**Kick-off: mobile manipulator for laboratories**

We build laboratory equipment and sell through dealers, who install and service it. Their customers still carry sample plates between benches by hand, evenings included. We want a six-axis collaborative arm with gripper and camera on a battery-driven wheeled base. Plan for 100 robots a year.

**Handling**
- Sample plates are 36 x 44 mm and 3 mm thick. Four ride on board at once.
- Payload is 3 kg at the tool face, on top of gripper and camera. The tool face follows ISO 9409-1-50-4-M6.
- The tool must work on benches 750 to 900 mm high, up to 450 mm past the robot's front edge.
- The robot must not tip with the arm stretched out and loaded, even at an arm joint's full torque.

**Body and travel**
- Everything below the working deck, controls included, fits within 520 mm wide and 600 mm deep.
- Mass is at most 125 kg, the limit of the dealers' lifting gear.
- It drives at 1 m/s on a clear floor, climbs 1 in 12 ramps and crosses 5 mm door sills.
- It works an eight-hour shift on one charge, at a mean 175 W from 48 V.
- It charges itself at our existing dock, whose two contacts sit 125 mm above the floor and 44 mm apart.

**People**
- It shares aisles with staff. It must notice legs all round and feet in its path.
- An emergency stop must be in reach from either side.
- With the battery flat, an authorised person must still be able to free someone who is trapped.
- Safety functions are to reach performance level d of ISO 13849-1.

**Care**
- It works indoors and is wiped down daily, so the arm should have few places that hold dirt.
- A dealer must be able to change any arm joint on site with hand tools.

**Design reasoning**

## Reaching the bench and the robot's own deck

**1. The arm stands at the back, the samples in front.** The arm's vertical axis is 98 mm behind the deck's centre. That leaves room in front for a 372 x 140 mm tray with four nests. A central arm would gain 98 mm of reach but bring the nests 98 mm closer. The two inner nests already need the elbow bent by an estimated 154°, against a limit of 156°, so the central arm loses.

**2. The links are 390 and 400 mm.** The shoulder is 945 mm above the floor and the fingertips hang 174 mm below the wrist. On a 900 mm bench the wrist is therefore 129 mm above the shoulder. The flange reaches √(790² − 129²) + 89 = 868 mm. The front edge is 338 mm from the axis, so 530 mm remain beyond it.

## Six joints in three sizes

**3. Torque falls along the arm, and so does joint size.** Stretched level, payload and tool (4.7 kg at 0.88 m) put 41 N m on the shoulder. The arm's own weight adds an estimated 43.

| Joint | Needed, estimated | Rated | Peak |
|---|---|---|---|
| J2 (J1 has the same drive) | 84 N m | 96 | 167 |
| J3 | 40 N m | 47 | 87 |
| J4 to J6 | 11 N m | 15 | 28 |

A load in the fingers sits 70 mm further out and adds about 2 N m at J2 and J3; with the tool tilted outward it is about 5. One large size throughout would simplify stock. But three wrist joints, each 2 kg heavier, add about 50 N m at the shoulder, and its motor then fails.

**4. Each joint is a cartridge.** A frameless motor, strain wave gear, brake, two encoders and driver are built and tried on the bench. They slide into the housing together and are held by one ring of screws. The brakes hold 1.5 x 120 = 180 N m at the shoulder.

**5. Power and bus run through the joints; the tool's leads run outside.** Loose cores with slim plugs pass the hollow cable tubes. The wrist tube has a 6 mm bore and the camera's plug is 11.7 mm wide, so the tool's leads run in a 13 mm hose along the arm.

**6. Housings and links are sand-cast A356.** The upper arm is a hollow that shifts 31 mm sideways along its length, which a cutter cannot reach. Its slimmest section, 59 mm outside and 51 inside, sees 167,000 / 8,900 = 19 MPa in bending at J2's peak torque. Sockets slip over spigots and are held by radial screws. Silicone bands cover the screws at all eight sockets, and silicone plugs those of the lids. Without the bands at the upper arm's ends and the plugs, 16 + 18 = 34 screws would lie open to dirt.

## Staying upright on a small footprint

**7. Four castors carry the corners and two sprung wheels drive.** Two driven wheels 165 mm ahead of centre and one rear castor would need no springs. Their tipping line would pass only 88 mm from the centre. Even at 125 kg plus payload that leaves 128 x 9.81 x 0.088 − 84 = 26 N m, while J2, held to 140 N m, asks for 56 more. The castors stand at ±175 and ±185 mm.

**8. The drive wheels move 12 mm up and down.** At the foot of a 1 in 12 ramp, castors 370 mm apart leave the middle 370 / 4 / 12 = 7.7 mm short of the floor. Rigid wheels would hang in the air. Each spring gives 180 N at 4.2 N/mm. At 125 kg the slope asks for 102 N plus rolling drag; the tyres grip with an estimated 228 N and the motors give 2 x 12 / 0.075 = 320 N.

**9. A clamp locks each wheel slide while the arm works.** Otherwise the springs lift the body with 360 N. About the rear castors, 170 mm away, that takes 61 N m from the reserve. Each clamp holds 600 N. The arm may leave the deck only when both report closed. At 98 kg about 70 N m then remain to the rear. J2's peak would ask for 167 − 84 = 83, so the arm controller's safety functions hold J2 to 140 N m: 140 − 84 = 56. Loaded starts get slower.

**10. Weight goes low and forward.** The chassis is 9.53 mm steel, about 14 kg; aluminium would weigh 5. The 12 kg battery lies 62 mm ahead of centre, against the arm.

## Seeing people, and letting them go

**11. A 46 mm slot runs round the body.** Two 270° laser scanners at opposite corners look out of it, about 223 mm above the floor. The four columns and the cable duct that cross the slot all stand in the quarter that neither scanner uses. Four ultrasonic sensors under the skirt, two at each end, look for feet.

**12. Controls hang from the deck.** Two stop buttons stand 326 mm apart beside the arm. A rear panel holds isolator, reset and a keyed brake release fed by its own small battery. The skins carry no leads and lift off.

## Gripping a carrier

**13. One pinion drives two racks.** The jaws stay centred and open from 83 to 133 mm for a 101 mm carrier. The motor's 1.4 N m gives 1.4 / 0.0072 / 2 = 97 N a jaw before losses, and a brake keeps the grip without power.

## Making, at 100 a year
- Sand casting, then machining: six joint housings and two links.
- Turning: motor cups, adapter plates, flanges, shafts, foot, foot ring, columns.
- Laser cutting, with bending where needed: chassis, skirts, skins, shelves, brackets.
- Milling: base top plate, deck, wheel slides, gripper housing, tool plate.
- Sawing and tapping: posts, guide rods, uprights.
- Powder printing in PA12, which needs no tools: lids, duct, nests, carriers.
- Bought: gears, motors, brakes, drivers, hub wheels, castors, battery, scanners, controllers.

## Assembly and service
1. Build and test the six drives; fit each into its housing.
2. Fit castors, wheel slides, locks, sensors, columns and battery to the chassis; close it with the top plate.
3. Add the cabinet floor, uprights, duct, shelves and electrics, then the deck.
4. Join the arm from the foot outward, plugging in each lead; stretch on the bands, close the lids and press in their plugs.
5. Fit tool, hose and tray; test the stops; screw on skirts and skins.

To change a joint, the dealer picks out the lids' plugs, opens the lids, unplugs the leads, moves the bands aside and takes out the radial screws. No bond has to be broken.

## Check against the brief

| Target | Verdict |
|---|---|
| Four samples on board | Met: four nests, pockets 36.6 x 44.6 mm |
| 3 kg payload | Met on static torque at the tool face: 84 of 96 N m at J2, 40 of 47 at J3. Not shown in the fingers, with 45 of 47 at J3: weigh the arm and measure the gear's losses before release. At the shoulder, 84 N m exceeds the gear's 67 N m rating at 2,000 rpm but not its 108 N m at low speed, and the elbow's 45 N m at worst, with the load in the fingers, exceeds its gear's 40 but not its 49; gear life to be tested |
| ISO tool face | Met: four M6 on 50 mm, 31.5 mm recess, 6 mm pin |
| 450 mm past the front edge | Met: 530 mm on a 900 mm bench |
| No tipping | Missed if the power fails (change 6). Met by the sum for the motors: at the 98 kg budget about 70 N m remain to the rear, and J2 at its limit takes 56. The parts add up to an estimated 112 kg, which would leave 92 at the worst side; to be tested. Without the limit J2 could tip it below about 106 kg. J1 is held to 40 N m, or it would turn the base on the floor. If the power fails, the brakes catch a moving arm with up to 180 N m. At J2 that is 180 − 84 = 96 above the load, more than remains, and at J1 it can turn the base; how far the robot then lifts or turns is to be tested |
| 520 x 600 mm | Met: 465 x 511 mm over screw heads and isolator knob. The folded elbow overhangs the rear by about 80 mm, above the deck |
| 125 kg | Met at 98 kg, and at the 112 kg estimate; unproven at the 116 kg of change 4, only 7 % under: all parts must be weighed |
| 1 m/s | The motors give 1.2 m/s, used only forward with arm folded and gripper empty, otherwise 0.3 m/s; stopping from full speed to be tested |
| Ramps, sills | To be tested; at 112 kg a 5 mm sill asks for an estimated 205 N of 266 N grip |
| Eight hours | Missed in normal use. 1,440 Wh / 175 W = 8.2 h to empty, but the robot docks at 20 % charge, after 6.6 h |
| Existing dock | Height and spacing of the contacts met; docking to be tested |
| Legs and feet | Missed at the sides, where nothing looks for feet when it turns on the spot; the rest to be tested |
| Stops in reach | Missed at times: there is one on each side, but the shoulder housing can stand over either and then leaves only 48 mm above it |
| Release with a flat battery | Wheels and arm joints have a keyed release, but a freed J2 lets the arm sink, perhaps onto the person. The force to move each by hand is to be worked out and tested; missed for the gripper, whose brake has no release |
| Performance level d | To be worked out for the whole chain from its parts' failure data, then tested |
| Collaborative arm | Open: force and pressure on people, above all at the slim fingers, must be calculated and measured against ISO/TS 15066 |
| Wiping down | Partly met: bands and plugs cover the link and lid screws, but the hose runs outside |
| Joint change on site | To be tested |

A stop at full speed must not lift the castors. With wheel brakes of 15 N m the tyres would skid at 266 N, which puts an estimated 109 N m on castors that stay down to 115. The brakes therefore give 8 N m each, and the driver brakes no harder: 2 x 8 / 0.075 = 213 N, which puts 109 x 213 / 266 = 87 N m on the castors. It is still twice the 102 N that a ramp asks for at 125 kg. From 1.2 m/s, 112 kg stop in 112 x 1.2² / 2 / 213 = 0.38 m, or 0.66 m down a ramp, plus the way covered while the sensors react. J1's limit of 40 N m follows from the brakes, which bear 8 / 0.075 x 0.38 = 40.5 N m. That leaves 1 % for scatter, so the limit must come down to what the weakest brakes hold. J1 starts and halts more slowly for it.

The thinnest margin on the move is a low obstacle that stops the castors dead. It would leave an estimated 37 J, and 42 J overturn the robot on the level. Down a 1 in 12 ramp about 27 J do, so the wheel driver must hold it to a lower speed there, which is still to be set. The foot sensors must slow the robot before any low obstacle.

The model below still lacks these changes; it is not released before all are done:
1. Add ultrasonic foot sensors under both sides, with a second evaluation unit. Work out its line to the cabinet: all 13 places in the duct are taken.
2. Move the stop buttons to the cabinet's sides, clear of the arm and sunk to stay within 520 mm. Work out recess and windows: the skins slide off endwise, and heads that stand out would catch them.
3. Wire the gripper's brake to the keyed release; test that the jaws then open by hand. Work out the cores through the hose and a seventh position of the axis selector.
4. Fit a 40 Ah battery: 1,920 x 0.8 / 175 = 8.8 h when new, but 7.9 h with a tenth of its capacity lost; work out its ageing. It needs room and about 4 kg, which makes 116 kg and 217 N at a sill. Work out the room: the present pack leaves 2.5 mm under the base's top plate.
5. Ask the buyer whether the hose may stay outside.
6. Fit weaker arm brakes: J2's must hold 89 N m but slip below 84 + 70 = 154, and J1's below the limit of change 7. Work out their scatter and the gears' drag.
7. Lower J1's limit from 40 N m to what the weakest wheel brakes hold, and set the wheel driver's lower speed for driving down ramps.

design.py (build123d, millimetres) builds the pieces and their assembly, and ends with product, the parts list, where each made piece names the folder of its shop programs. Its other words: bodies: what moves as one, the first standing still; joins: how the copies of a body hold; joints: a tree, each at 0 in the pose drawn; stops: copies that meet at the end of a range; couples: gears, screws, belts and cables; rolls: how it runs on the floor; springs: their two ends; cables: drawn only; order: each copy with the way it comes from, and how far; show: about six seconds of the product at work; along: threaded on before the wire is fixed; yearly: how many are made in a year; spec: the ratings, loads, sizes and flows of such a product; drives: what moves each axis; tools: tool points with their payload. Part 1 of 5:

FILE: design.py
"""Laboratory mobile manipulator: differential base, cabinet, six-axis arm, gripper and camera."""

import math
from collections import defaultdict
from functools import cache
from types import SimpleNamespace as Sizes

from build123d import *


# ---- Threads
PITCH = {2.5: 0.45, 3: 0.5, 4: 0.7, 5: 0.8, 6: 1, 8: 1.25, 20: 1.5, 22: 1.5}
CLEAR = {2.5: 2.9, 3: 3.4, 4: 4.5, 5: 5.5, 6: 6.6, 8: 9}
HEAD = {2.5: 4.5, 3: 5.5, 4: 7, 5: 8.5, 6: 10, 8: 13}
KEY = {2.5: 2, 3: 2.5, 4: 3, 5: 4, 6: 5, 8: 6}
SINK = 0.3  # countersunk heads lie this far under the surface
LEAD = 0.5  # lead-in chamfer
FIT = 0.03  # play of a pilot
SLIP = 0.08  # play of a spigot
BOND = 0.05  # play of a bonded seat

# ---- Base
WIDTH, DEPTH, CORNER = 460, 480, 50
SKIN_T, SEAM, SKIN_HOLE = 1.21, 0.5, 5.3  # the holes take up the scatter of the rolled corners
SKIRT_Z, BASE_TOP, TOP_T, TOP_EDGE = 30, 200, 7.94, 5
SKIRT_SCREW_X, SKIRT_SCREW_Z, STRAP_SCREW_Z, SEAM_SCREW_Y = 130, 137, 65, 20
STRAP_W, STRAP_T = 60, 4.76  # joins the skirt's halves from inside
CHASSIS_Z, CHASSIS_T, CHASSIS_GAP = 80, 9.53, 6
CHASSIS_TOP, TOP_UNDER = CHASSIS_Z + CHASSIS_T, BASE_TOP - TOP_T
POST = 20  # square posts behind the skirt
COLUMN_D, COLUMN_X, COLUMN_Y = 25, 148, 120  # carry the cabinet across the slot
WHEEL_D, WHEEL_W, TRACK, AXLE_D, AXLE_FLAT = 150, 45, 380, 16, 1
ROD_D, ROD_Y, BUSH_D, BUSH_L = 16, 42, 28, 70  # hardened rods in long ball bushes
WHEEL_DROP, WHEEL_RISE = 12, 12
SLIDE_Z = CHASSIS_TOP + WHEEL_DROP
SLIDE_T, SLIDE_W, SLIDE_H, STEM_W, STEM_H = 34, 136, TOP_UNDER - SLIDE_Z - WHEEL_RISE, 40, 44
# One spring a wheel, 4.2 N/mm and 180 N as fitted: the tyres carry 40 % of the robot, and at a ramp's foot still pull twice what it asks.
SPRING_D, SPRING_WIRE, SPRING_COILS, SPRING_FREE, SPRING_L, SPRING_POCKET = 26, 2.8, 12, 128, 85, 27.5
SPRING_SEAT = TOP_UNDER - SLIDE_Z - SPRING_L
# While the arm works, an electric clamp holds a short rail on each slide, so that the springs cannot help to tilt the robot
RAIL, RAIL_L, RAIL_PITCH, RAIL_WAIST, RAIL_SINK = 15, 78, 60, 11, (7.5, 5.3)  # profile rail, size 15
LOCK, LOCK_GAP, LOCK_PLAY, LOCK_HOLES = (47, 60, 24), 4.3, 0.2, (32, 36)  # wide, long, and high over the rail's seat
LOCK_POST, LOCK_POST_SCREWS = (45, 12), 24
LOCK_Y, LOCK_Z = SLIDE_W / 2 + LOCK[2] + LOCK_POST[1] / 2, WHEEL_DROP + SLIDE_H / 2  # the post's middle, and the clamp's over the chassis
CASTOR_X, CASTOR_Y = 175, 185  # as far out as the skirt lets them swivel
CASTOR_PLATE, CASTOR_PLATE_T, CASTOR_HOLES = 70, 3, 56  # the screws pass beside the wheels
CASTOR_D, CASTOR_W, CASTOR_TRACK, CASTOR_OFFSET, CASTOR_AXLE_D = 65, 16, 27, 15, 10  # twin wheels on a short trail
BATTERY, BATTERY_HOLES, BATTERY_Y = (226, 300, 100), (130, 322), -62  # lies forward, against the arm's weight
BATTERY_PLUGS, BATTERY_PLUG_Z = {"load": 0, "charge": 90, "data": -47, "enable": -85}, 60
WHEEL_DRIVER_Y = 183
SCANNER_X, SCANNER_Y, SCANNER_D, SCANNER_HOLES = 177, 188, 48, 56  # the rear scanner
# Two ultrasonic sensors at each end look out under the skirt, for feet and whatever else lies below the scanners' plane
SONAR, SONAR_X, SONAR_LOW, SONAR_FACE, SONAR_SCREWS = (27, 13, 21), 102, 20, (16, 9), 18  # wide, high, deep
SONAR_Z = SONAR_LOW + SONAR[1] / 2
SONAR_BRACKET, SONAR_BRACKET_SCREWS = (36, SONAR[1] / 2, CHASSIS_Z - SONAR_Z, 24), (-10, 10)  # wide, below and above its sensor's middle, flange
SONAR_UNIT_Y, SONAR_LEAD, LEAD_GROMMET = 20, (-10, 138), (13, 9)  # their unit hangs under the chassis; a lined hole takes its lead up
CHARGE_Z, CHARGE_PAD, CHARGE_PITCH = 125, (34, 20), 44
CHARGE_BLOCK, CHARGE_FOOT, CHARGE_HOLES = (100, 12, 54), (28, 3), 80  # stands on the chassis, behind the skirt
COVER_GAP = 0.5  # between a cover and the wired parts that look out through it
LEAD_NOTCH = (111, 20)  # the hub motor's lead moves up and down in it: from the middle, wide
DUCT_D, DUCT_BORE, DUCT_Y = 46.7, 41, 136  # a closed tube takes the cables across the slot
DUCT_GROMMET = (50, 9)  # its hole and length

# ---- Cabinet
CABINET_Z, DECK_Z, PLATE_T = 246, 800, 12.7
FLOOR_TOP, DECK_UNDER = CABINET_Z + PLATE_T, DECK_Z - PLATE_T
EDGE_SCREW_X, EDGE_SCREW_Y, UPRIGHT_X, ROW_Z = 110, 170, 140, (412, 637)
PROFILE, SLOT, SLOT_LIP, SLOT_W, SLOT_DEPTH, UPRIGHT_THREAD = 30, 6.2, 2, 13, 8.2, 15
PROFILE_CORE, PROFILE_WALL = 5.2, 1.6  # the profile's hollow corners
SHELF_W, SHELF_T, SHELF_R, SHELF_LIP, SHELF_Z = 330, 4.76, 6, 44, (440, 590)
TIE_HOLE, TIE_HOLES = 7, (SHELF_W - 16, 40, 2, 9)  # for cable ties along both edges of a shelf
SHELF_L, SHELF_SCREW_Z = DEPTH - 2 * (SKIN_T + PROFILE), 31
BAYS, BAY_HOLES, BAY_WINDOW = (160, 200), (120, 90), (80, 80)  # four places for units on each shelf, each over a window
CONTROLLER_Y, BUFFER_AT = 10, (85, 160)  # two units on the cabinet's floor
PLUG, PLUG_PITCH = (16, 12, 6), (19, 15)  # the units' sockets
FAN, FAN_T, FAN_HOLES, FAN_X, FAN_Y, GUARD_WIRE = 80, 25, 71.5, 55, -125, 1.6
VENT, VENT_PITCH, VENTS, VENT_Z = (60, 5), (75, 12), (3, 5), 630  # in the rear skin
# A status light on each side, under the cabinet's floor, shines on the base and out of the slot
STATUS, STATUS_HOLES, STATUS_IN, STATUS_LEAD = (200, 14, 6), 212, 34, 60
# The service panel hangs from the deck behind a window of the rear skin, so that no cover carries a lead
PANEL_T, PANEL_R, PANEL_Z, PANEL_WINDOW = 1.9, 2.5, 729, (232, 100)
PANEL, PANEL_SCREWS, PANEL_SCREW_IN = (244, 58, DECK_UNDER - PANEL_Z, 24), (-90, 0, 90), 15  # wide, below and above its middle, flange
CONTROLS = {"Antenna": (-14, 23), "Push button": (38, 23), "Sounder": (90, 23),  # the button is the reset
            "Key switch": (-14, -22), "Axis selector": (38, -22), "Release button": (90, -22)}  # these three lift the brakes
BEZEL, BEZEL_H, SHROUD_H, BUTTON_D, CONTACTS_DEPTH = 29.5, 11, 17, 22.5, 47  # of the 22 mm controls
SWITCH_X, SWITCH_PLATE, SWITCH_BODY, SWITCH_SCREWS, SWITCH_HOLE, SWITCH_POLES = -78, (64, 6), (58, 64), 48, 12, 30
BOARD, BOARD_T, BOARD_RISE = (134, 104), 1.6, 12
FUSE_X, FUSE_PEG = -2, 2.4
BOARD_PLUGS = {"J1": (-50, 24), "J2": (48, 33), "J3": (48, 9), "J4": (48, -13), "J5": (48, -33)}  # battery, arm, wheels, converters
PANEL_HOLE = 22.3  # IEC 60947-5-1 hole for 22 mm controls
STOP_X, STOP_Y, STOP_PANEL, STOP_POCKET = 163, 76, 4, 48
ARM_Y, RING_D, RING_H = 98, 132, 48
RING_BORE, RING_PCD = 84, 108
GLAND_ANGLE, SPARE_ANGLE, GLAND_Z = 15, 160, 24  # the hose's entry, and a spare one that is plugged
TRAY, TRAY_T, TRAY_Y = (372, 140), 4.76, -150
KNOBS = [(-88, 62), (88, 62), (-176, -58), (176, -58)]
NESTS, NEST_PITCH, NEST, NEST_WALL, NEST_FLOOR, NEST_Y, NEST_SCREWS = 4, 86, (76, 108, 6), 3, 3, -6, 70
NEST_NOTCH = 28  # lets the fingers down beside the carrier
CARRIER, SAMPLE, SAMPLE_DEEP = (69, 101, 6), (36, 44, 3), 2

UPPER_ARM, FOREARM = 390, 400
ELBOW_FACE, FOREARM_PLANE = 41, -1  # to the side of the first axis
TURN, LEAN, DIP, TOOL_TURN = 8, 28, 6, -1
FOOT_D, FOOT_H, FOOT_RIM = 130, 41, 7
FOOT_PCD, FOOT_BORE, FOOT_POCKET, DOWEL = 110, 76, 12, 6
FOOT_WEB, FOOT_SOCKET, FOOT_PLUG = 4, (28, 3, 18), (24, 52)  # the arm's connector: its flange and depth, and its plug
GAP, SLANT, LIP_T, LID_H, DRUM_EDGE, CAST_R = 1, 10, 6, 10, 4, 2
BAND_T, BAND_SEAT, BAND_STRETCH = 2, 1.2, 1.1
GASKET_T, LID_GAP, LID_FOOT = 1.5, 1, 5  # a lid stands on three feet and squeezes its foam by a third
SHAFT_FLAT, CUP_WALL, SLEEVE, TUBE_BUSH, TUBE_FRONT = 0.6, 4, 5, 8, 4.5
RING_SEAT, READ_GAP, SET_SCREW = 4, 1.5, (2.5, 4)  # of the encoder rings
TUBE_SEAT, TUBE_PLAY, RING_LIP, TUBE_EDGE = 4.5, 1.2, 1.3, 0.3  # the output's ring is set along its tube, by so much each way
BRAKE_ANGLE, BOARD_ANGLE, LEAD_ANGLE, SET_ANGLE = 20, 80, 110, -10  # screws and the motor's leads, from the neck
# The driver's three sockets lie flat round the encoder ring, and their plugs go in from the side. Supply and bus have three slim plugs:
# a pin for plus, a sleeve for minus and a keyed one for the four thin cores. One by one, that one first, they pass the cable tube
NECK_PORT, TUBE_PORT, PORT_H, MOTOR_PORT_H, PLUG_OUT, SIGNAL_PLUG, BOARD_NOTCH = 44, 250, 4.6, 8, 5, (3.2, 4.2), 9
ARM_CORE, WRIST_CORE, PHASE_CORE, BEND = 2, 1.6, 1.5, 3.4  # across the cores, and a bend's radius in diameters
# A keyed coupler stands in a foam disc at the far end of each long link
COUPLER, COUPLER_PLUG, COUPLER_OFFSET, COUPLER_GRIP, DISC_T, DISC_GRIP, DISC_OUT = (6, 17, 16), 9, 11, 0.6, 6, 1.5, 3
CIRCLIPS = {18: Sizes(thick=1.2, groove=17, back=2.4, lug=3.9, wide=4, gap=3.6, hole=2, grams=1.104),  # DIN 471, by the shaft's diameter
            15: Sizes(thick=1, groove=14.3, back=2.2, lug=3.6, wide=3.4, gap=3.3, hole=1.7, grams=0.718),
            13: Sizes(thick=1, groove=12.4, back=2, lug=3.4, wide=3.4, gap=3.3, hole=1.7, grams=0.58)}
OVERSIZE = 0.2  # of rubber that is pressed into a bore
LID_PLUG = (5.2, 2.9)  # closes the hole over a lid's screw, flush with the lid
EFFICIENCY = 0.7  # of a strain wave gear


def joint_sizes(**given):
    """A joint's sizes, with the stations along its axis: 0 is the housing's output face, +z leads to the lid."""
    s = Sizes(**given)
    s.cam_front, s.cam_rear, s.adapter_front = s.reducer_l - 10, s.reducer_l - 3, s.reducer_l - 1.5
    s.front_bearing = s.adapter_front + s.seal[1] + 0.5
    s.cup_front = s.reducer_l + s.adapter_t
    s.ring_front = s.cup_front + 3
    s.ring_rear = s.ring_front + s.ring_t
    s.stack_front = s.cup_front + s.winding + 3
    s.stack_rear = s.stack_front + s.stack
    s.rear_bearing = s.stack_rear + s.winding + 1
    s.boss, s.boss_rear = s.bearing[0] + 3.5, s.rear_bearing + s.bearing[1] + 1.2
    s.brake_front = s.rear_bearing + CUP_WALL
    s.brake_rear = s.brake_front + s.brake_t
    s.brake_seat = s.rear_bearing + s.brake_screw
    s.encoder_front = s.brake_rear + 0.5
    s.shaft_front, s.shaft_rear, s.nose = s.cam_front - 3, s.encoder_front + RING_SEAT, s.shaft - 2
    s.driver = s.shaft_rear + READ_GAP
    s.board_top = s.driver + BOARD_T
    s.output_ring = s.board_top + READ_GAP
    s.tube_rear = s.output_ring + TUBE_SEAT
    s.ring_top = s.tube_rear + TUBE_PLAY + RING_LIP
    s.lane = s.pole + 0.2  # from plug to plug in a socket
    s.rated = min(math.floor(s.motor_nm * s.ratio * EFFICIENCY), s.gear_mean)
    s.shaft_bore = s.liner = s.tube + 2  # the last is the hole for the output flange's grommet
    s.lid = s.drum - 9
    s.lid_pcd, s.lid_bore = s.lid - 11, s.lid - 18
    return s


SHOULDER_SOCKET = Sizes(od=98, d=88, depth=12, m=4, n=8, screw=12, band=True)
ROOT_SOCKET = Sizes(od=90, d=80, depth=12, m=4, n=8, screw=12, band=True)
TOP_SOCKET = Sizes(od=70, d=60, depth=12, m=4, n=8, screw=12, band=True)
ELBOW_SOCKET = Sizes(od=84, d=74, depth=11, m=4, n=6, screw=12, band=True)
WRIST_SOCKET = Sizes(od=70, d=61, depth=9, m=3, n=6, screw=10, band=True)

# A gear bears gear_nm at 2000 rpm, gear_mean lastingly at low speed and peak in starting; its driver limits the motor to these.
# Shoulder and elbow have gears with the full-length cup, in units without a flange; the wrist has a flat unit.
LARGE = joint_sizes(name="Shoulder", drum=100, length=116, wall=4, mouth=92, ring_t=10, socket=SHOULDER_SOCKET, web=6,
                    gear="flangeless cup unit 25", reducer_d=85, reducer_l=46, pcd=76, bolts=(12, 4, 55), bolt_seat=7.5, out_d=64, out_t=15,
                    out_pcd=42, out_bolts=(12, 5, 14), pilot=28,
                    adapter_t=4, cup=66, motor=60, air_gap=43, rotor_bore=33, stack=24, winding=4, shaft=20, bearing=(32, 7),
                    bearing_no=6804, seal=(28, 4),
                    brake=58, brake_t=11, brake_pcd=51, brake_screw=12, encoder=40, tube=12, board=62, pole=4, port_l=16, port_r=21,
                    motor_nm=1.15, brake_nm=1.5, ratio=120, gear_nm=67, gear_mean=108, peak=167, amps=12,
                    supply="side-entry sockets with 2 mm contacts for 15 A, 30 A peak", grams=(700, 390, 120, 230, 85, 150, 45))
MEDIUM = joint_sizes(name="Elbow", drum=86, length=98, wall=4, mouth=78, ring_t=8, socket=ELBOW_SOCKET, web=6,
                     gear="flangeless cup unit 20", reducer_d=72, reducer_l=38, pcd=64, bolts=(12, 3, 45), bolt_seat=6.5, out_d=51, out_t=11,
                     out_pcd=34, out_bolts=(12, 4, 12), pilot=22,
                     adapter_t=3, cup=55, motor=50, air_gap=36, rotor_bore=26, stack=18, winding=3.5, shaft=17, bearing=(26, 5),
                     bearing_no=6803, seal=(23, 3),
                     brake=48, brake_t=10, brake_pcd=42, brake_screw=12, encoder=33, tube=10, board=52, pole=4, port_l=16, port_r=17.5,
                     motor_nm=0.56, brake_nm=0.8, ratio=120, gear_nm=40, gear_mean=49, peak=87, amps=8,
                     supply="side-entry sockets with 2 mm contacts for 15 A, 30 A peak, 7.5 A fuse to the next joint",
                     grams=(470, 220, 70, 130, 52, 95, 35))
SMALL = joint_sizes(name="Wrist", drum=72, length=81, wall=3.5, mouth=66, ring_t=7, socket=WRIST_SOCKET, web=5,
                    gear="flat unit 17", reducer_d=62, reducer_l=26.5, pcd=55, bolts=(6, 3, 35), bolt_seat=4.5, out_d=43, out_t=10.5,
                    out_pcd=24, out_bolts=(8, 3, 10), pilot=16,
                    adapter_t=3, cup=47, motor=43, air_gap=30, rotor_bore=21, stack=13, winding=3, shaft=15, bearing=(24, 5),
                    bearing_no=6802, seal=(21, 3),
                    brake=40, brake_t=9, brake_pcd=34, brake_screw=10, encoder=27, tube=8, board=40, pole=3.2, port_l=13, port_r=14.8,
                    motor_nm=0.22, brake_nm=0.3, ratio=100, gear_nm=16, gear_mean=27, peak=28, amps=5,
                    supply="side-entry sockets with 1.5 mm contacts for 10 A", grams=(280, 120, 50, 80, 28, 55, 25))

# Housings: a joint's drum with a neck square to it
BASE_HOUSING = Sizes(name="Base housing", joint=LARGE, socket=SHOULDER_SOCKET, neck_z=55, neck_l=63, blend=3)
SHOULDER_HOUSING = Sizes(name="Shoulder housing", joint=LARGE, socket=ROOT_SOCKET, neck_z=53, neck_l=75, blend=6)
ELBOW_HOUSING = Sizes(name="Elbow housing", joint=MEDIUM, socket=TOP_SOCKET, neck_z=45, neck_l=56, blend=3)
WRIST_HOUSING = Sizes(name="Wrist housing", joint=SMALL, socket=WRIST_SOCKET, neck_z=42, neck_l=46, blend=3)

LINK_WALL, SPIGOT_WALL = 4, 9
UPPER_L = UPPER_ARM - SHOULDER_HOUSING.neck_l - ELBOW_HOUSING.neck_l
UPPER_SHIFT = BASE_HOUSING.neck_l + GAP + SHOULDER_HOUSING.neck_z - ELBOW_FACE - ELBOW_HOUSING.neck_z
UPPER_ROWS = [(0, ROOT_SOCKET.od), (40, 78), (85, 66), (130, 59), (175, 59), (220, 64), (UPPER_L, TOP_SOCKET.od)]  # along the link, diameter
FORE_L, FORE_Z, FORE_DOME, FORE_TOP = FOREARM - WRIST_HOUSING.neck_l, ELBOW_FACE - GAP - FOREARM_PLANE, 30, 74
FORE_ROWS = [(0, 56), (50, 56), (120, 52), (200, 46), (260, 44), (305, 51), (FORE_L, WRIST_SOCKET.od)]
HOSE_D, LEAD_D, TIE_W, TIE_T, UPPER_TIE, FORE_TIE = 13, 6, 6, 1, 130, 200

# ---- Tool: 0 is the flange's face, -y is its front
FLANGE_D, FLANGE_H, FLANGE_PCD, FLANGE_RECESS, FLANGE_PIN = 63, 20, 50, 31.5, 6  # ISO 9409-1-50-4-M6
TOOL_PLATE, TOOL_PLATE_T, UPRIGHT_T, TOOL_BACK = (96, 98), 8, 7.94, -46
TOOL_UPRIGHT = (-62, 48, 56)  # left edge, right edge, height
GRIPPER_ENTRY, PLATE_ENTRY, HOSE_BARB = 9, 10, 0.4  # two lined holes for leads, and the barb that holds the hose
TOOL_SCREW_X, GRIPPER_SCREW_X, GRIPPER_SCREW_Z, LEAD_HOLE = 26, 37, (-26, -50), (26, 41)
CLIP_AT, CLIP_REACH, CLIP_T = (42, -26), 11, 1.2  # a P-clip takes the pull of the camera's lead
GRIPPER, GRIPPER_EDGE, GRIPPER_WALL = (96, 48, 62), 3, 4
GRIPPER_Y, GRIPPER_LOW = TOOL_BACK - GRIPPER[1] / 2, -TOOL_PLATE_T - GRIPPER[2]
GRIPPER_POCKETS, POCKET_R = ((60, 41), (88, 24)), 7
DRIVER_SCREW_X, DRIVER_SCREW_Z, EARTH_SCREW = 20, 15, (-5, 13)  # the last holds the lead's screen
GUIDE = (85, 48, 16)
GUIDE_SCREWS, KEEPER_T, MOTOR_SCREWS, MOTOR_PILOT = (74, 39), 1.9, 22, 12
MODULE, TEETH, PINION_W, PINION_BORE, PINION_KEY, BACKLASH = 0.8, 18, 11, 6, 2, 0.08
PINION_R = MODULE * TEETH / 2
RACK_W, RACK_H, RACK_TAIL, RACK_END, RACK_PIN_X, RACK_SCREWS, STROKE, RACK_PLAY = 8, 12, 29.5, 55, 10, 6, 12.5, 0.08
RACK_MID = (RACK_W + 1.25 * MODULE) / 2 - MODULE / 2  # the solid back's middle, behind the pitch line
FINGER_T, FINGER_W, FINGER_H, FINGER_ROOT, PRONG, PRONG_GAP = 6.35, 32, 38, 15, 5, 14
PAD_L, PAD_T = 14, 1  # rubber inside each prong
CAP, CAP_NOSE, CAP_REACH, CAP_RISE, CAP_Z, CAP_WALL, CAP_SCREWS = (27, 38), (22, 22), 38, 30, 42, 3, 36
HOSE_PLATE, HOSE_PLATE_T, HOSE_PLATE_Z = (50, 32), 1.9, -26
CAMERA, CAMERA_Y, CAMERA_Z, CAMERA_SCREWS = (29, 29, 30), 48, -28, 12  # behind the gripper, and clear of the flange
CAMERA_BLOCK, CAMERA_GROOVE, BLOCK_SCREW_X, BLOCK_PIN_X = (36, 8, 32), 4, 13, 7
RJ45, PLUG_NOTCH = (11.7, 8, 10), 22  # IEC 60603-7 plug in the camera's back, and its way past the tool plate
LIGHT_D, LIGHT_BORE, LIGHT_H, LIGHT_SEAT, LIGHT_POST, LIGHT_POST_AT = 104, 44, 14, 8, 50, (40, -12)

WHITE, GREY, BLACK, ALU = "#f4f4f0 paint", "#c4c5bf paint", "#141416 paint", "aluminium"
UP, DOWN = (Align.CENTER, Align.CENTER, Align.MIN), (Align.CENTER, Align.CENTER, Align.MAX)
CUT = Mode.SUBTRACT


# ---------------------------------------------------------------- Features that many pieces share
def section(points, plane=Plane.XZ):
    with BuildSketch(plane) as sketch:
        Polygon(*points, align=None)
    return sketch.sketch


def ring_points(inner, outer, z0, z1):
    return [(inner / 2, z0), (outer / 2, z0), (outer / 2, z1), (inner / 2, z1)]


def broken(points):
    """A half section from (diameter, z) corners; a third number chamfers that corner."""
    flat, out = [Vector(p[0] / 2, p[1]) for p in points], []
    for k, (p, here) in enumerate(zip(points, flat)):
        near = (flat[k - 1], flat[(k + 1) % len(flat)])
        out += [here + (q - here).normalized() * p[2] for q in near] if len(p) > 2 and p[2] else [here]
    return [(round(v.X, 4), round(v.Y, 4)) for v in out]


def turned(points):
    with BuildPart() as piece:
        revolve(section(points), Axis.Z)
    return piece.part


def facing(point, out, x=None):
    """The place of a hole or screw at a point of a face that looks along out."""
    return Plane(point, x_dir=x, z_dir=out).location


def polar(d, n, z=0, start=0, down=False):
    return [Rot(0, 0, start + 360 * k / n) * Pos(d / 2, 0, z) * Rot(180 * down, 0, 0) for k in range(n)]


def radial(d, n, z):
    return [Rot(0, 0, 360 * (k + 0.5) / n) * Pos(d / 2, 0, z) * Rot(0, 90, 0) for k in range(n)]


def grid(x, y):
    return [(i * x / 2, j * y / 2) for i, j in ((-1, -1), (1, 1), (1, -1), (-1, 1))]


@cache
def tap_shape(m, depth):
    core, end = (m - PITCH[m]) / 2, depth + 2 * PITCH[m]
    return turned([(0, LEAD), (m / 2, LEAD), (m / 2, -depth), (core, -depth), (core, -end), (0, -end - 0.6 * core)])


def tapped(m, depth):
    """A blind thread with its core hole, at the current locations."""
    add(tap_shape(m, depth), mode=CUT)


def bored(d, depth):
    with Locations((0, 0, LEAD)):
        Cylinder(d / 2, depth + LEAD, align=DOWN, mode=CUT)


def dowel_hole(d, depth):
    add(turned([(0, LEAD), (d / 2, LEAD), (d / 2, -depth), (0, -depth - 0.3 * d)]), mode=CUT)


@cache
def sink_shape(m, depth):
    rim, hole = 1.12 * m + SINK, CLEAR[m] / 2
    return turned([(0, LEAD), (rim + LEAD, LEAD), (hole, hole - rim), (hole, -depth), (0, -depth)])


def countersunk(m, depth):
    add(sink_shape(m, depth), mode=CUT)


def seat_d(socket):
    """The diameter that a socket's screws are sunk into."""
    return socket.od - 2 * BAND_SEAT * socket.band


def spigot_thread(socket):
    return round(socket.screw + SINK - (seat_d(socket) - socket.d) / 2 + 1.5 * PITCH[socket.m], 1)


def cut_socket(socket, end):
    """Bore, band seat and screw holes of a socket whose end face is at end, looking along its +z."""
    bore = [(0, 1), (socket.d / 2 + LEAD + 1, 1), (socket.d / 2, -LEAD), (socket.d / 2, -socket.depth), (0, -socket.depth)]
    with Locations(end):
        add(turned(bore), mode=CUT)
        if socket.band:
            add(turned(ring_points(seat_d(socket), socket.od + 10, -socket.depth, 1)), mode=CUT)
    with Locations(*[end * p for p in radial(seat_d(socket), socket.n, -socket.depth / 2)]):
        countersunk(socket.m, (seat_d(socket) - socket.d) / 2 + 1)


def add_spigot(socket, root):
    with Locations(root):
        add(turned(broken([(0, 0), (socket.d - SLIP, 0), (socket.d - SLIP, socket.depth - 0.3, LEAD), (0, socket.depth - 0.3)])))


def tap_spigot(socket, root):
    with Locations(*[root * p for p in radial(socket.d, socket.n, socket.depth / 2)]):
        bored(socket.m, SPIGOT_WALL + 1)


# ---------------------------------------------------------------- Arm castings
def lid_place(s):
    return Pos(0, 0, s.length) * Rot(0, -SLANT, 0)


def neck_end(h):
    return facing((h.neck_l, 0, h.neck_z), (1, 0, 0), (0, 0, 1))


def housing_skin(h, stock=0):
    s = h.joint
    with BuildPart() as skin:
        with Locations((0, 0, -stock)):
            Cylinder(s.drum / 2, 2 * s.length, align=UP, rotation=(0, 0, 180))
        split(bisect_by=Plane(lid_place(s)), keep=Keep.BOTTOM)
        fillet(skin.edges().filter_by(GeomType.ELLIPSE), DRUM_EDGE)
        with BuildSketch(Plane((0, 0, h.neck_z), (0, 0, -1), (1, 0, 0))):
            Circle(h.socket.od / 2)
        extrude(amount=h.neck_l + 10)
        fillet(skin.edges(Select.LAST).filter_by(GeomType.BSPLINE), h.blend)
        split(bisect_by=Plane.YZ.offset(h.neck_l + stock), keep=Keep.BOTTOM)
    return skin.part


def housing_room(h, stock=0, reach=5):
    """The hollow: the reducer's mouth, the ring that carries the drive, the motor's room and the neck."""
    s, k = h.joint, h.socket
    inner, seat = s.drum - 2 * s.wall, h.neck_l - k.depth
    with BuildPart() as neck:
        with Locations(neck_end(h)):
            add(turned(broken([(0, -h.neck_l), (k.d - 5, -h.neck_l), (k.d - 5, reach), (0, reach)])))
        Cylinder(s.drum / 2, s.ring_rear, align=UP, mode=CUT)
    with BuildPart() as room:
        with Locations((0, 0, s.ring_rear)):
            Cylinder(inner / 2, s.length, align=UP, rotation=(0, 0, 180))
        split(bisect_by=Plane(lid_place(s)).offset(-LIP_T), keep=Keep.BOTTOM)
        fillet(room.edges().filter_by(GeomType.LINE, reverse=True), CAST_R)
        with Locations(lid_place(s) * Pos(0, 0, -LIP_T - 1)):
            Cylinder(s.lid_bore / 2, LIP_T + 1 + reach, align=UP)
        mouth, bore, face = s.mouth - 2 * stock, s.cup - 2 * stock, s.ring_front - stock
        add(turned(broken([(0, -reach), (mouth, -reach), (mouth, face, stock), (bore, face, LEAD), (bore, s.ring_rear + 1), (0, s.ring_rear + 1)])))
        add(neck.part)
    return room.part


def housing(h):
    s = h.joint
    with BuildPart() as casting:
        add(housing_skin(h))
        add(housing_room(h), mode=CUT)
        cut_socket(h.socket, neck_end(h))
        with Locations(*polar(s.pcd, s.bolts[0], s.ring_front, 180 / s.bolts[0], down=True)):
            bored(s.bolts[1], s.ring_t)
        with Locations(*[lid_place(s) * p for p in polar(s.lid_pcd, 3, start=60)]):
            bored(2.5, LIP_T)
    return casting.part


def make_base_housing():
    return housing(BASE_HOUSING)


def make_shoulder_housing():
    return housing(SHOULDER_HOUSING)


def make_elbow_housing():
    return housing(ELBOW_HOUSING)


def make_wrist_housing():
    return housing(WRIST_HOUSING)


def upper_centre(z):
    t = min(max(z / UPPER_L, 0), 1)
    return UPPER_SHIFT * t * t * (3 - 2 * t)


def upper_body(rows):
    with BuildPart() as body:
        for z, d in rows:
            with BuildSketch(Plane((upper_centre(z), 0, z))):
                Circle(d / 2)
        loft()
    return body.part


UPPER_ENDS = ((ROOT_SOCKET, facing((0, 0, 0), (0, 0, -1), (1, 0, 0))), (TOP_SOCKET, Pos(UPPER_SHIFT, 0, UPPER_L)))


def upper_room(reach=15):
    low, high = (k.d - 2 * SPIGOT_WALL for k, _ in UPPER_ENDS)
    with BuildPart() as room:
        add(upper_body([(5, low), *[(z, d - 2 * LINK_WALL) for z, d in UPPER_ROWS[1:-1]], (UPPER_L - 5, high)]))
        with Locations((upper_centre(5), 0, 5)):
            Cylinder(low / 2, reach + 5, align=DOWN)
        with Locations((upper_centre(UPPER_L - 5), 0, UPPER_L - 5)):
            Cylinder(high / 2, reach + 5, align=UP)
    return room.part


def make_upper_arm():
    with BuildPart() as arm:
        add(upper_body(UPPER_ROWS))
        for socket, root in UPPER_ENDS:
            add_spigot(socket, root)
        add(upper_room(), mode=CUT)
        for socket, root in UPPER_ENDS:
            tap_spigot(socket, root)
    return arm.part


FORE_SOCKET, FORE_SPIGOT = facing((0, 0, 0), (0, 0, -1), (1, 0, 0)), facing((FORE_L, 0, FORE_Z), (1, 0, 0), (0, 0, 1))


def fore_body(rows, d, low, top, dome):
    """The knuckle on the elbow's axis, and the tapering tube that leaves it."""
    with BuildPart() as body:
        with BuildSketch(Plane.XY.offset(FORE_Z)):
            with BuildLine():
                Spline(*[(x, across / 2) for x, across in rows])
                Polyline((rows[0][0], rows[0][1] / 2), (rows[0][0], 0), (rows[-1][0], 0), (rows[-1][0], rows[-1][1] / 2))
            make_face()
        revolve(axis=Axis((0, 0, FORE_Z), (1, 0, 0)))
        with BuildSketch(Plane.XZ.rotated((0, 0, 180))) as half:
            Polygon((0, low), (d / 2, low), (d / 2, top), (0, top), align=None)
            fillet(half.vertices().group_by(Axis.Y)[-1].sort_by(Axis.X)[-1], dome)
        revolve(axis=Axis.Z)
    return body.part


def fore_skin(stock=0):
    return fore_body(FORE_ROWS, ELBOW_SOCKET.od, -stock, FORE_TOP, FORE_DOME)


def fore_room(reach=15):
    bore = WRIST_SOCKET.d - 2 * SPIGOT_WALL
    rows = [*[(x, d - 2 * LINK_WALL) for x, d in FORE_ROWS[:-1]], (FORE_L - 5, bore)]
    with BuildPart() as room:
        add(fore_body(rows, ELBOW_SOCKET.od - 2 * LINK_WALL, ELBOW_SOCKET.depth + 4, FORE_TOP - LINK_WALL, FORE_DOME - LINK_WALL))
        with Locations((0, 0, -reach)):
            Cylinder(ELBOW_SOCKET.d / 2 - 2.5, reach + ELBOW_SOCKET.depth + 5, align=UP)
        with Locations(FORE_SPIGOT * Pos(0, 0, -5)):
            Cylinder(bore / 2, reach + 5, align=UP)
    return room.part


def make_forearm():
    with BuildPart() as arm:
        add(fore_skin())
        add_spigot(WRIST_SOCKET, FORE_SPIGOT)
        add(fore_room(), mode=CUT)
        cut_socket(ELBOW_SOCKET, FORE_SOCKET)
        tap_spigot(WRIST_SOCKET, FORE_SPIGOT)
    return arm.part


def foot_profile():
    k, seat = SHOULDER_SOCKET, FOOT_H - SHOULDER_SOCKET.depth
    return broken([(PANEL_HOLE, 0, LEAD), (FOOT_D, 0, LEAD), (FOOT_D, FOOT_RIM), (k.od, seat - 3), (k.od, seat),
                   (seat_d(k), seat), (seat_d(k), FOOT_H),
                   (k.d, FOOT_H, LEAD), (k.d, seat), (FOOT_BORE, seat), (FOOT_BORE, FOOT_WEB), (PANEL_HOLE, FOOT_WEB)])


FOOT_BOLTS = polar(FOOT_PCD, 4, FOOT_RIM, 45)


def make_foot():
    k = SHOULDER_SOCKET
    with BuildPart() as foot:
        revolve(section(foot_profile()), Axis.Z)
        with Locations(*FOOT_BOLTS):
            bored(CLEAR[6], FOOT_RIM)
            Cylinder(FOOT_POCKET / 2, FOOT_H - k.depth - FOOT_RIM, align=UP, mode=CUT)
        with Locations(*polar(FOOT_PCD, 2, down=True)):
            dowel_hole(DOWEL + 0.02, 6)
        with Locations(*radial(seat_d(k), k.n, FOOT_H - k.depth / 2)):
            countersunk(k.m, 5)
    return foot.part


def make_arm_socket():
    """Its flange lies under the foot, at z = 0; the plug comes from below, and a key clocks it."""
    flange, thick, deep = FOOT_SOCKET
    with BuildPart() as socket:
        revolve(section(broken([(16.1, -thick), (flange, -thick, LEAD), (flange, 0), (22, 0), (22, deep - 4, LEAD), (16, deep - 4), (16, deep),
                                (0, deep), (0, 7), (16.1, 7)])), Axis.Z)
        with Locations((8, 0, -thick)):
            Box(3.2, 2.2, thick + 7, align=UP, mode=CUT)
    return socket.part


def make_arm_plug():
    (d, length), face = FOOT_PLUG, -FOOT_SOCKET[1]
    with BuildPart() as plug:
        revolve(section(broken([(0, face - length), (13, face - length), (d - 4, face - length + 16), (d - 4, face - 22), (d, face - 22, 1),
                                (d, face, 1), (16, face), (16, 6.8, LEAD), (0, 6.8)])), Axis.Z)
        with Locations((8, 0, face)):
            Box(3, 2, 9, align=UP)
    return plug.part


def coupler_disc(socket):
    """Its outer face lies on z = 0; it is larger than the link's bore, and its slot is smaller than the socket."""
    with BuildPart() as disc:
        with BuildSketch():
            Circle((socket.d + DISC_GRIP) / 2 - SPIGOT_WALL)
            with Locations((COUPLER_OFFSET, 0)):
                RectangleRounded(COUPLER[0] - COUPLER_GRIP, COUPLER[1] - COUPLER_GRIP, 1.2, mode=CUT)
        extrude(amount=-DISC_T)
    return disc.part


def make_upper_arm_disc():
    return coupler_disc(TOP_SOCKET)


def make_forearm_disc():
    return coupler_disc(WRIST_SOCKET)


def coupler_nose(play):
    """Two cut corners let the plug in one way only."""
    with BuildSketch() as nose:
        Rectangle(COUPLER[0] - 1.8 + play, COUPLER[1] - 1.8 + play)
        chamfer(nose.vertices().group_by(Axis.Y)[0], 1.2)
    return nose.sketch


def make_coupler_socket():
    with BuildPart() as socket:
        with BuildSketch():
            RectangleRounded(*COUPLER[:2], 1.5)
        extrude(amount=-COUPLER[2])
        extrude(coupler_nose(0.1), amount=-6.2, mode=CUT)
    return socket.part


def make_coupler_plug():
    with BuildPart() as plug:
        with BuildSketch():
            RectangleRounded(*COUPLER[:2], 1.5)
        extrude(amount=COUPLER_PLUG)
        extrude(coupler_nose(0), amount=-6)
    return plug.part


def foot_ring_profile():
    return broken([(RING_BORE, 0, 1), (RING_D, 0, 1), (RING_D, RING_H, 1), (RING_BORE, RING_H, 1)])


GLAND_PLACE, SPARE_PLACE = [Rot(0, 0, angle) * Pos(RING_D / 2, 0, GLAND_Z) * Rot(0, 90, 0) for angle in (GLAND_ANGLE, SPARE_ANGLE)]
RING_BOLTS = polar(RING_PCD, 4, start=45, down=True)


def make_foot_ring():
    with BuildPart() as ring:
        revolve(section(foot_ring_profile()), Axis.Z)
        with Locations(*polar(FOOT_PCD, 4, RING_H, 45)):
            tapped(6, 10.5)
        with Locations(*polar(FOOT_PCD, 2, RING_H)):
            dowel_hole(DOWEL - 0.02, 10)
        with Locations(*RING_BOLTS):
            tapped(8, 15)
        with Locations(GLAND_PLACE, SPARE_PLACE):
            bored(20, 30)
    return ring.part


# ---------------------------------------------------------------- Joint pieces, one set for each size
def bolt_places(s, z):
    return polar(s.pcd, s.bolts[0], z, 180 / s.bolts[0], down=True)


def motor_cup_profile(s):
    """The rear bearing floats in a boss, on which the brake is centred."""
    seat, end, inside = s.bearing[0] + 0.02, s.boss_rear - 1, s.motor - 3
    return broken([(s.motor + BOND, s.cup_front, LEAD), (s.reducer_d, s.cup_front), (s.reducer_d, s.ring_front), (s.cup - FIT, s.ring_front),
                   (s.cup - FIT, s.brake_front, LEAD), (s.boss - FIT, s.brake_front), (s.boss - FIT, s.boss_rear, 0.3),
                   (seat - 3.02, s.boss_rear), (seat - 3.02, end), (seat, end), (seat, s.rear_bearing, LEAD), (inside, s.rear_bearing),
                   (inside, s.stack_rear), (s.motor + BOND, s.stack_rear)])


def lead_place(s, z):
    """The motor's leads leave through the cup's back and pass notches in brake and driver, all inside the cup's diameter."""
    return polar(s.brake_pcd, 1, z, LEAD_ANGLE)[0]


def lead_notch(s, wide):
    with BuildSketch() as notch:
        with Locations(lead_place(s, 0)):
            SlotCenterPoint((SLEEVE, 0), (0, 0), wide)
    return notch.sketch


def motor_cup(s):
    with BuildPart() as cup:
        revolve(section(motor_cup_profile(s)), Axis.Z)
        with Locations(*bolt_places(s, s.cup_front)):
            bored(CLEAR[s.bolts[1]], 3)
        with Locations(*polar(s.brake_pcd, 3, s.brake_front, BRAKE_ANGLE)):
            bored(2.5, CUP_WALL)
        with Locations(lead_place(s, s.brake_front)):
            bored(SLEEVE + 0.1, CUP_WALL)
    return cup.part


def adapter_profile(s):
    seat, end, nose, spigot, boss = s.bearing[0] + 0.02, s.front_bearing + s.bearing[1], s.out_d + 3 - FIT, s.motor + BOND - FIT, s.bearing[0] + 4
    return broken([(s.seal[0], s.adapter_front, 0.3), (nose, s.adapter_front, 0.3), (nose, s.reducer_l), (s.reducer_d, s.reducer_l),
                   (s.reducer_d, s.cup_front), (spigot, s.cup_front),
                   (spigot, s.cup_front + 2, 0.3), (boss, s.cup_front + 2), (boss, end), (seat, end, 0.3), (seat, s.front_bearing),
                   (s.seal[0], s.front_bearing)])


def adapter(s):
    with BuildPart() as plate:
        revolve(section(adapter_profile(s)), Axis.Z)
        with Locations(*bolt_places(s, s.reducer_l)):
            bored(CLEAR[s.bolts[1]], s.adapter_t)
    return plate.part


def shaft_profile(s):
    """Each end has a nose, whose shoulder sets the wave generator or the encoder ring."""
    journal, shoulder, seat, front = s.shaft + 0.01, s.shaft + 2.5, s.rotor_bore - FIT, s.front_bearing + s.bearing[1]
    nose = s.nose - FIT
    return broken([(s.shaft_bore, s.shaft_front), (nose, s.shaft_front, 0.3), (nose, s.cam_rear), (journal, s.cam_rear, 0.3), (journal, front),
                   (shoulder, front), (shoulder, s.stack_front), (seat, s.stack_front, 0.3), (seat, s.stack_rear),
                   (s.rotor_bore + 2, s.stack_rear), (s.rotor_bore + 2, s.stack_rear + 1.5), (shoulder, s.stack_rear + 1.5),
                   (shoulder, s.rear_bearing), (journal, s.rear_bearing), (journal, s.encoder_front, 0.3), (nose, s.encoder_front),
                   (nose, s.shaft_rear, 0.3), (s.shaft_bore, s.shaft_rear)])


def shaft_flats(s):
    """On this diameter, from and to: the flats that drive the wave generator and the brake."""
    return (s.nose, s.shaft_front, s.cam_rear), (s.shaft, s.boss_rear, s.encoder_front)


def shaft_groove(s):
    """Diameter, from and to: for the DIN 471 circlip in front of the wave generator."""
    c = CIRCLIPS[s.nose]
    return c.groove, s.cam_front - c.thick - 0.1, s.cam_front


def shaft(s):
    groove, start, end = shaft_groove(s)
    with BuildPart() as piece:
        revolve(section(shaft_profile(s)), Axis.Z)
        revolve(section(ring_points(groove, s.shaft, start, end)), Axis.Z, mode=CUT)
        for d, z0, z1 in shaft_flats(s):
            with Locations((d / 2 - SHAFT_FLAT, 0, z0)):
                Box(2, d, z1 - z0, align=(Align.MIN, Align.CENTER, Align.MIN), mode=CUT)
    return piece.part


def flange_profile(s):
    k, bore, recess = s.socket, s.liner, s.out_pcd + HEAD[s.out_bolts[1]] + 2
    end = -GAP - k.depth
    return broken([(bore, -s.web, LEAD), (recess, -s.web), (recess, end, LEAD), (k.d - SLIP, end, LEAD), (k.d - SLIP, 0, 0.3), (s.pilot - FIT, 0),
                   (s.pilot - FIT, 3, 0.3), (bore, 3, 0.3)])


def output_flange(s):
    k = s.socket
    with BuildPart() as flange:
        revolve(section(flange_profile(s)), Axis.Z)
        with Locations(*polar(s.out_pcd, s.out_bolts[0])):
            bored(CLEAR[s.out_bolts[1]], s.web)
        with Locations(*radial(k.d, k.n, -GAP - k.depth / 2)):
            tapped(k.m, spigot_thread(k))
    return flange.part


def tool_flange_profile():
    s = SMALL
    return broken([(s.tube + 1, -s.web), (FLANGE_RECESS, -s.web), (FLANGE_RECESS, -FLANGE_H, LEAD), (FLANGE_D, -FLANGE_H, LEAD), (FLANGE_D, -5),
                   (s.drum - 2, -5, 1), (s.drum - 2, -GAP),
                   (s.out_d, -GAP), (s.out_d, 0), (s.pilot - FIT, 0), (s.pilot - FIT, 3, 0.3), (s.tube + 1, 3, 0.3)])


def make_tool_flange():
    s = SMALL
    with BuildPart() as flange:
        revolve(section(tool_flange_profile()), Axis.Z)
        with Locations(*polar(s.out_pcd, s.out_bolts[0])):
            bored(CLEAR[s.out_bolts[1]], s.web)
        with Locations(*polar(FLANGE_PCD, 4, -FLANGE_H, 45, down=True)):
            tapped(6, 10)
        with Locations(*polar(FLANGE_PCD, 1, -FLANGE_H, 90, down=True)):
            dowel_hole(FLANGE_PIN + 0.02, 7)
    return flange.part


def tube_section(s):
    """Faced and chamfered at both ends, and ground all along: hub, bush and encoder ring sit on it."""
    return broken([(s.tube - 2, TUBE_FRONT), (s.tube, TUBE_FRONT, TUBE_EDGE), (s.tube, s.tube_rear, TUBE_EDGE), (s.tube - 2, s.tube_rear)])


def band_section(socket):
    """Smaller than its seat; stretched on, it lies captive between the seat's shoulder and the next housing."""
    bore = seat_d(socket) - BAND_STRETCH
    return ring_points(bore, bore + 2 * BAND_T, 0, socket.depth - 0.5)


def lid(s):
    with BuildPart() as cap:
        with BuildSketch(Plane.XZ) as half:
            with BuildLine():
                r = s.lid / 2
                Polyline((0, LID_H - 1.5), (s.lid_bore / 2, LID_H - 2.5), (s.lid_bore / 2, 0), (r, 0), (r, LID_H - 4.5), (r - 2.5, LID_H - 1))
                TangentArc((0, LID_H + 0.5), (r - 2.5, LID_H - 1), tangent=(1, 0))
                Line((0, LID_H + 0.5), (0, LID_H - 1.5))
            make_face()
        revolve(axis=Axis.Z)
        with PolarLocations(s.lid_pcd / 2, 3, 60):
            Cylinder(LID_FOOT / 2, LID_GAP, align=DOWN)
        with Locations(*polar(s.lid_pcd, 3, 3.5, 60)):
            bored(CLEAR[2.5], 3.5 + LID_GAP)
            Cylinder(LID_PLUG[0] / 2, LID_H, align=UP, mode=CUT)
    return cap.part


def gasket(s):
    with BuildPart() as seal:
        with BuildSketch():
            Circle(s.lid / 2)
            Circle(s.lid_bore / 2, mode=CUT)
            with PolarLocations(s.lid_pcd / 2, 3, 60):
                Circle(LID_FOOT / 2 + 0.1, mode=CUT)
        extrude(amount=GASKET_T)
    return seal.part


def make_shoulder_motor_cup():
    return motor_cup(LARGE)


def make_shoulder_adapter_plate():
    return adapter(LARGE)


def make_shoulder_motor_shaft():
    return shaft(LARGE)


def make_shoulder_output_flange():
    return output_flange(LARGE)


def make_shoulder_cable_tube():
    return turned(tube_section(LARGE))


def make_shoulder_lid():
    return lid(LARGE)


def make_shoulder_lid_gasket():
    return gasket(LARGE)


def make_shoulder_band():
    return turned(band_section(LARGE.socket))


def make_elbow_motor_cup():
    return motor_cup(MEDIUM)


def make_elbow_adapter_plate():
    return adapter(MEDIUM)


def make_elbow_motor_shaft():
    return shaft(MEDIUM)


def make_elbow_output_flange():
    return output_flange(MEDIUM)


def make_elbow_cable_tube():
    return turned(tube_section(MEDIUM))


def make_elbow_lid():
    return lid(MEDIUM)


def make_elbow_lid_gasket():
    return gasket(MEDIUM)


def make_elbow_band():
    return turned(band_section(MEDIUM.socket))


def make_wrist_motor_cup():
    return motor_cup(SMALL)


def make_wrist_adapter_plate():
    return adapter(SMALL)


def make_wrist_motor_shaft():
    return shaft(SMALL)


def make_wrist_output_flange():
    return output_flange(SMALL)


def make_wrist_cable_tube():
    return turned(tube_section(SMALL))


def make_wrist_lid():
    return lid(SMALL)


def make_wrist_lid_gasket():
    return gasket(SMALL)


def make_wrist_band():
    return turned(band_section(SMALL.socket))


def make_root_band():
    return turned(band_section(ROOT_SOCKET))


def make_top_band():
    return turned(band_section(TOP_SOCKET))


# ---------------------------------------------------------------- Bought joint parts
def circular_spline(s):
    bore, race = s.out_d + 0.4, s.out_t - 3
    with BuildPart() as ring:
        revolve(section(broken([(bore, 1), (s.reducer_d, 1, LEAD), (s.reducer_d, s.reducer_l), (s.out_d + 3, s.reducer_l),
                                (s.out_d + 3, s.reducer_l - 1.8), (bore, s.reducer_l - 1.8),
                                (bore, race + 1.9), (bore + 3.8, race), (bore, race - 1.9)])), Axis.Z)
        with Locations(*bolt_places(s, s.bolt_seat)):
            bored(CLEAR[s.bolts[1]], s.reducer_l)
            Cylinder(HEAD[s.bolts[1]] / 2 + 0.1, s.bolt_seat, align=UP, mode=CUT)
    return ring.part


def flexspline(s):
    """The thin cup, in one with the bearing's inner ring and its rollers; the cable tube stands on a lip in its hub"""
    race, seat, end = s.out_t - 3, s.tube + BOND, s.reducer_l - 2.5
    with BuildPart() as cup:
        revolve(section(broken([(s.pilot, 0, 0.3), (s.out_d, 0), (s.out_d, race - 2), (s.out_d + 4, race), (s.out_d, race + 2), (s.out_d, end),
                                (s.out_d - 1.2, end), (s.out_d - 1.2, s.out_t), (seat, s.out_t, 0.3), (seat, TUBE_FRONT),
                                (s.tube - 2, TUBE_FRONT), (s.tube - 2, 3.3, 0.8), (s.pilot, 3.3)])), Axis.Z)
        with Locations(*polar(s.out_pcd, s.out_bolts[0], down=True)):
            bored(s.out_bolts[1], s.out_bolts[2] - s.web + 1.5)
    return cup.part


def flatted_bore(d):
    with BuildSketch() as hole:
        Circle(d / 2 + 0.02)
        split(bisect_by=Plane.YZ.offset(d / 2 - SHAFT_FLAT + 0.02), keep=Keep.BOTTOM)
    return hole.sketch


def wave_generator(s):
    z0, z1, d = s.cam_front, s.cam_rear, s.out_d - 1.4
    with BuildPart() as cam:
        revolve(section(broken([(0, z0), (d - 11, z0), (d - 11, z0 + 1.5), (d - 3, z0 + 1.5), (d - 3, z0), (d, z0), (d, z1), (d - 3, z1),
                                (d - 3, z1 - 1.5), (d - 11, z1 - 1.5), (d - 11, z1), (0, z1)])), Axis.Z)
        extrude(flatted_bore(s.nose - FIT), amount=s.length, mode=CUT)
    return cam.part


def circlip(s):
    """As it sits in its groove, with its gap at -y."""
    c = CIRCLIPS[s.nose]
    inner, across = c.groove / 2, c.gap / 2 + c.wide / 2
    with BuildPart() as ring:
        with BuildSketch() as flat:
            with Locations((0, 0.2 * c.back)):
                Circle(inner + 0.8 * c.back)  # off centre: the ring thins towards its lugs
            with Locations((-across, -0.6 * inner), (across, -0.6 * inner)):
                Rectangle(c.wide, inner + c.lug, align=(Align.CENTER, Align.MAX))
            Circle(inner + c.lug, mode=Mode.INTERSECT)
            Circle(inner, mode=CUT)
            Rectangle(c.gap, inner + 2 * c.lug, align=(Align.CENTER, Align.MAX), mode=CUT)
            fillet(flat.vertices(), 0.15 * c.back)
            down = math.sqrt((inner + c.lug - c.hole) ** 2 - across**2)
            with Locations((-across, -down), (across, -down)):
                Circle(c.hole / 2, mode=CUT)  # for the pliers
        extrude(amount=c.thick)
    return ring.part


def stator(s):
    z0, z1, inner, outer = s.stack_front, s.stack_rear, s.air_gap + 1.5, s.motor - 5
    return turned(broken([(s.air_gap, z0), (inner, z0), (inner, z0 - s.winding, 1), (outer, z0 - s.winding, 1), (outer, z0), (s.motor, z0),
                          (s.motor, z1), (outer, z1),
                          (outer, z1 + s.winding, 1), (inner, z1 + s.winding, 1), (inner, z1), (s.air_gap, z1)]))


def rotor(s):
    return turned(ring_points(s.rotor_bore, s.air_gap - 1, s.stack_front, s.stack_rear))

def bearing_ring(s, outer):
    """The balls are a ridge on the inner ring"""
    d, (od, w) = s.shaft, s.bearing
    land = d + 0.32 * (od - d) + 0.1 * outer
    track = [(land, w / 2 - 1), (land + 2, w / 2), (land, w / 2 + 1)]
    rim = od if outer else d
    return turned(broken([(land, 0), *track, (land, w), (rim, w, 0.3), (rim, 0, 0.3)]))


def shaft_seal(s):
    z0, z1, od = s.adapter_front, s.adapter_front + s.seal[1], s.seal[0] + OVERSIZE
    return turned(broken([(s.shaft + 0.01, z0), (s.shaft + 2, z0), (s.shaft + 2, z1 - 1), (od - 1.6, z1 - 1), (od - 1.6, z0), (od, z0), (od, z1),
                          (s.shaft + 1, z1), (s.shaft + 0.01, z0 + 0.8)]))


def tube_bush(s):
    """In the motor shaft's rear end: it steadies the cable tube under the output encoder."""
    return turned(broken([(s.tube + 0.1, s.shaft_rear - TUBE_BUSH, 0.2), (s.shaft_bore + 0.04, s.shaft_rear - TUBE_BUSH, 0.3),
                          (s.shaft_bore + 0.04, s.shaft_rear), (s.tube + 0.1, s.shaft_rear)]))


def make_lead_sleeve():
    return turned(ring_points(SLEEVE - 1.2, SLEEVE + OVERSIZE, -CUP_WALL - 0.5, 0))


def make_lid_plug():
    d, length = LID_PLUG
    return turned(broken([(0, 0), (d + OVERSIZE, 0, 0.3), (d + OVERSIZE, length), (0, length)]))


def brake_body(s):
    """Magnet, springs, armature and end plate in one"""
    z0, z1, bore, room = s.brake_front, s.brake_rear, s.shaft + 4.6, s.brake_pcd - 7
    with BuildPart() as body:
        revolve(section(broken([(s.boss, z0, 0.3), (s.brake, z0), (s.brake, z1, LEAD), (bore, z1), (bore, z1 - 1.4), (room, z1 - 1.4),
                                (room, z1 - 3.1), (bore, z1 - 3.1), (bore, s.boss_rear + 0.3), (s.boss, s.boss_rear + 0.3)])), Axis.Z)
        extrude(lead_notch(s, SLEEVE + 0.5), amount=s.length, mode=CUT)
        with Locations(*polar(s.brake_pcd, 3, s.brake_seat, BRAKE_ANGLE)):
            bored(CLEAR[2.5], s.brake_t)
            Cylinder(2.4, s.brake_t, align=UP, mode=CUT)
        with Locations(*polar(s.brake_pcd, 3, z1, BOARD_ANGLE)):
            bored(2.5, 5.5)
    return body.part


def brake_disc(s):
    """It slides on the shaft's flat, so that both linings bear."""
    z0, z1, hub, rim = s.boss_rear + 0.5, s.brake_rear, s.shaft + 4, s.brake_pcd - 8
    with BuildPart() as disc:
        revolve(section(broken([(0, z0), (hub, z0), (hub, z1 - 3), (rim, z1 - 3), (rim, z1 - 1.5), (hub, z1 - 1.5), (hub, z1), (0, z1)])), Axis.Z)
        extrude(flatted_bore(s.shaft + 0.01), amount=s.length, mode=CUT)
    return disc.part


def set_place(d, face):
    """Where an encoder ring's hole for its set screw meets this diameter; face is the ring's front."""
    return Rot(0, 0, SET_ANGLE) * Pos(d / 2, 0, face + RING_SEAT / 2) * Rot(0, 90, 0)


def motor_encoder(s):
    with BuildPart() as ring:
        revolve(section(broken([(s.nose, s.encoder_front, 0.2), (s.encoder, s.encoder_front), (s.encoder, s.shaft_rear), (s.nose, s.shaft_rear)])),
                Axis.Z)
        with Locations(set_place(s.encoder, s.encoder_front)):
            bored(SET_SCREW[0], s.encoder / 2)
    return ring.part


def output_ring_d(s):
    return s.tube + 10
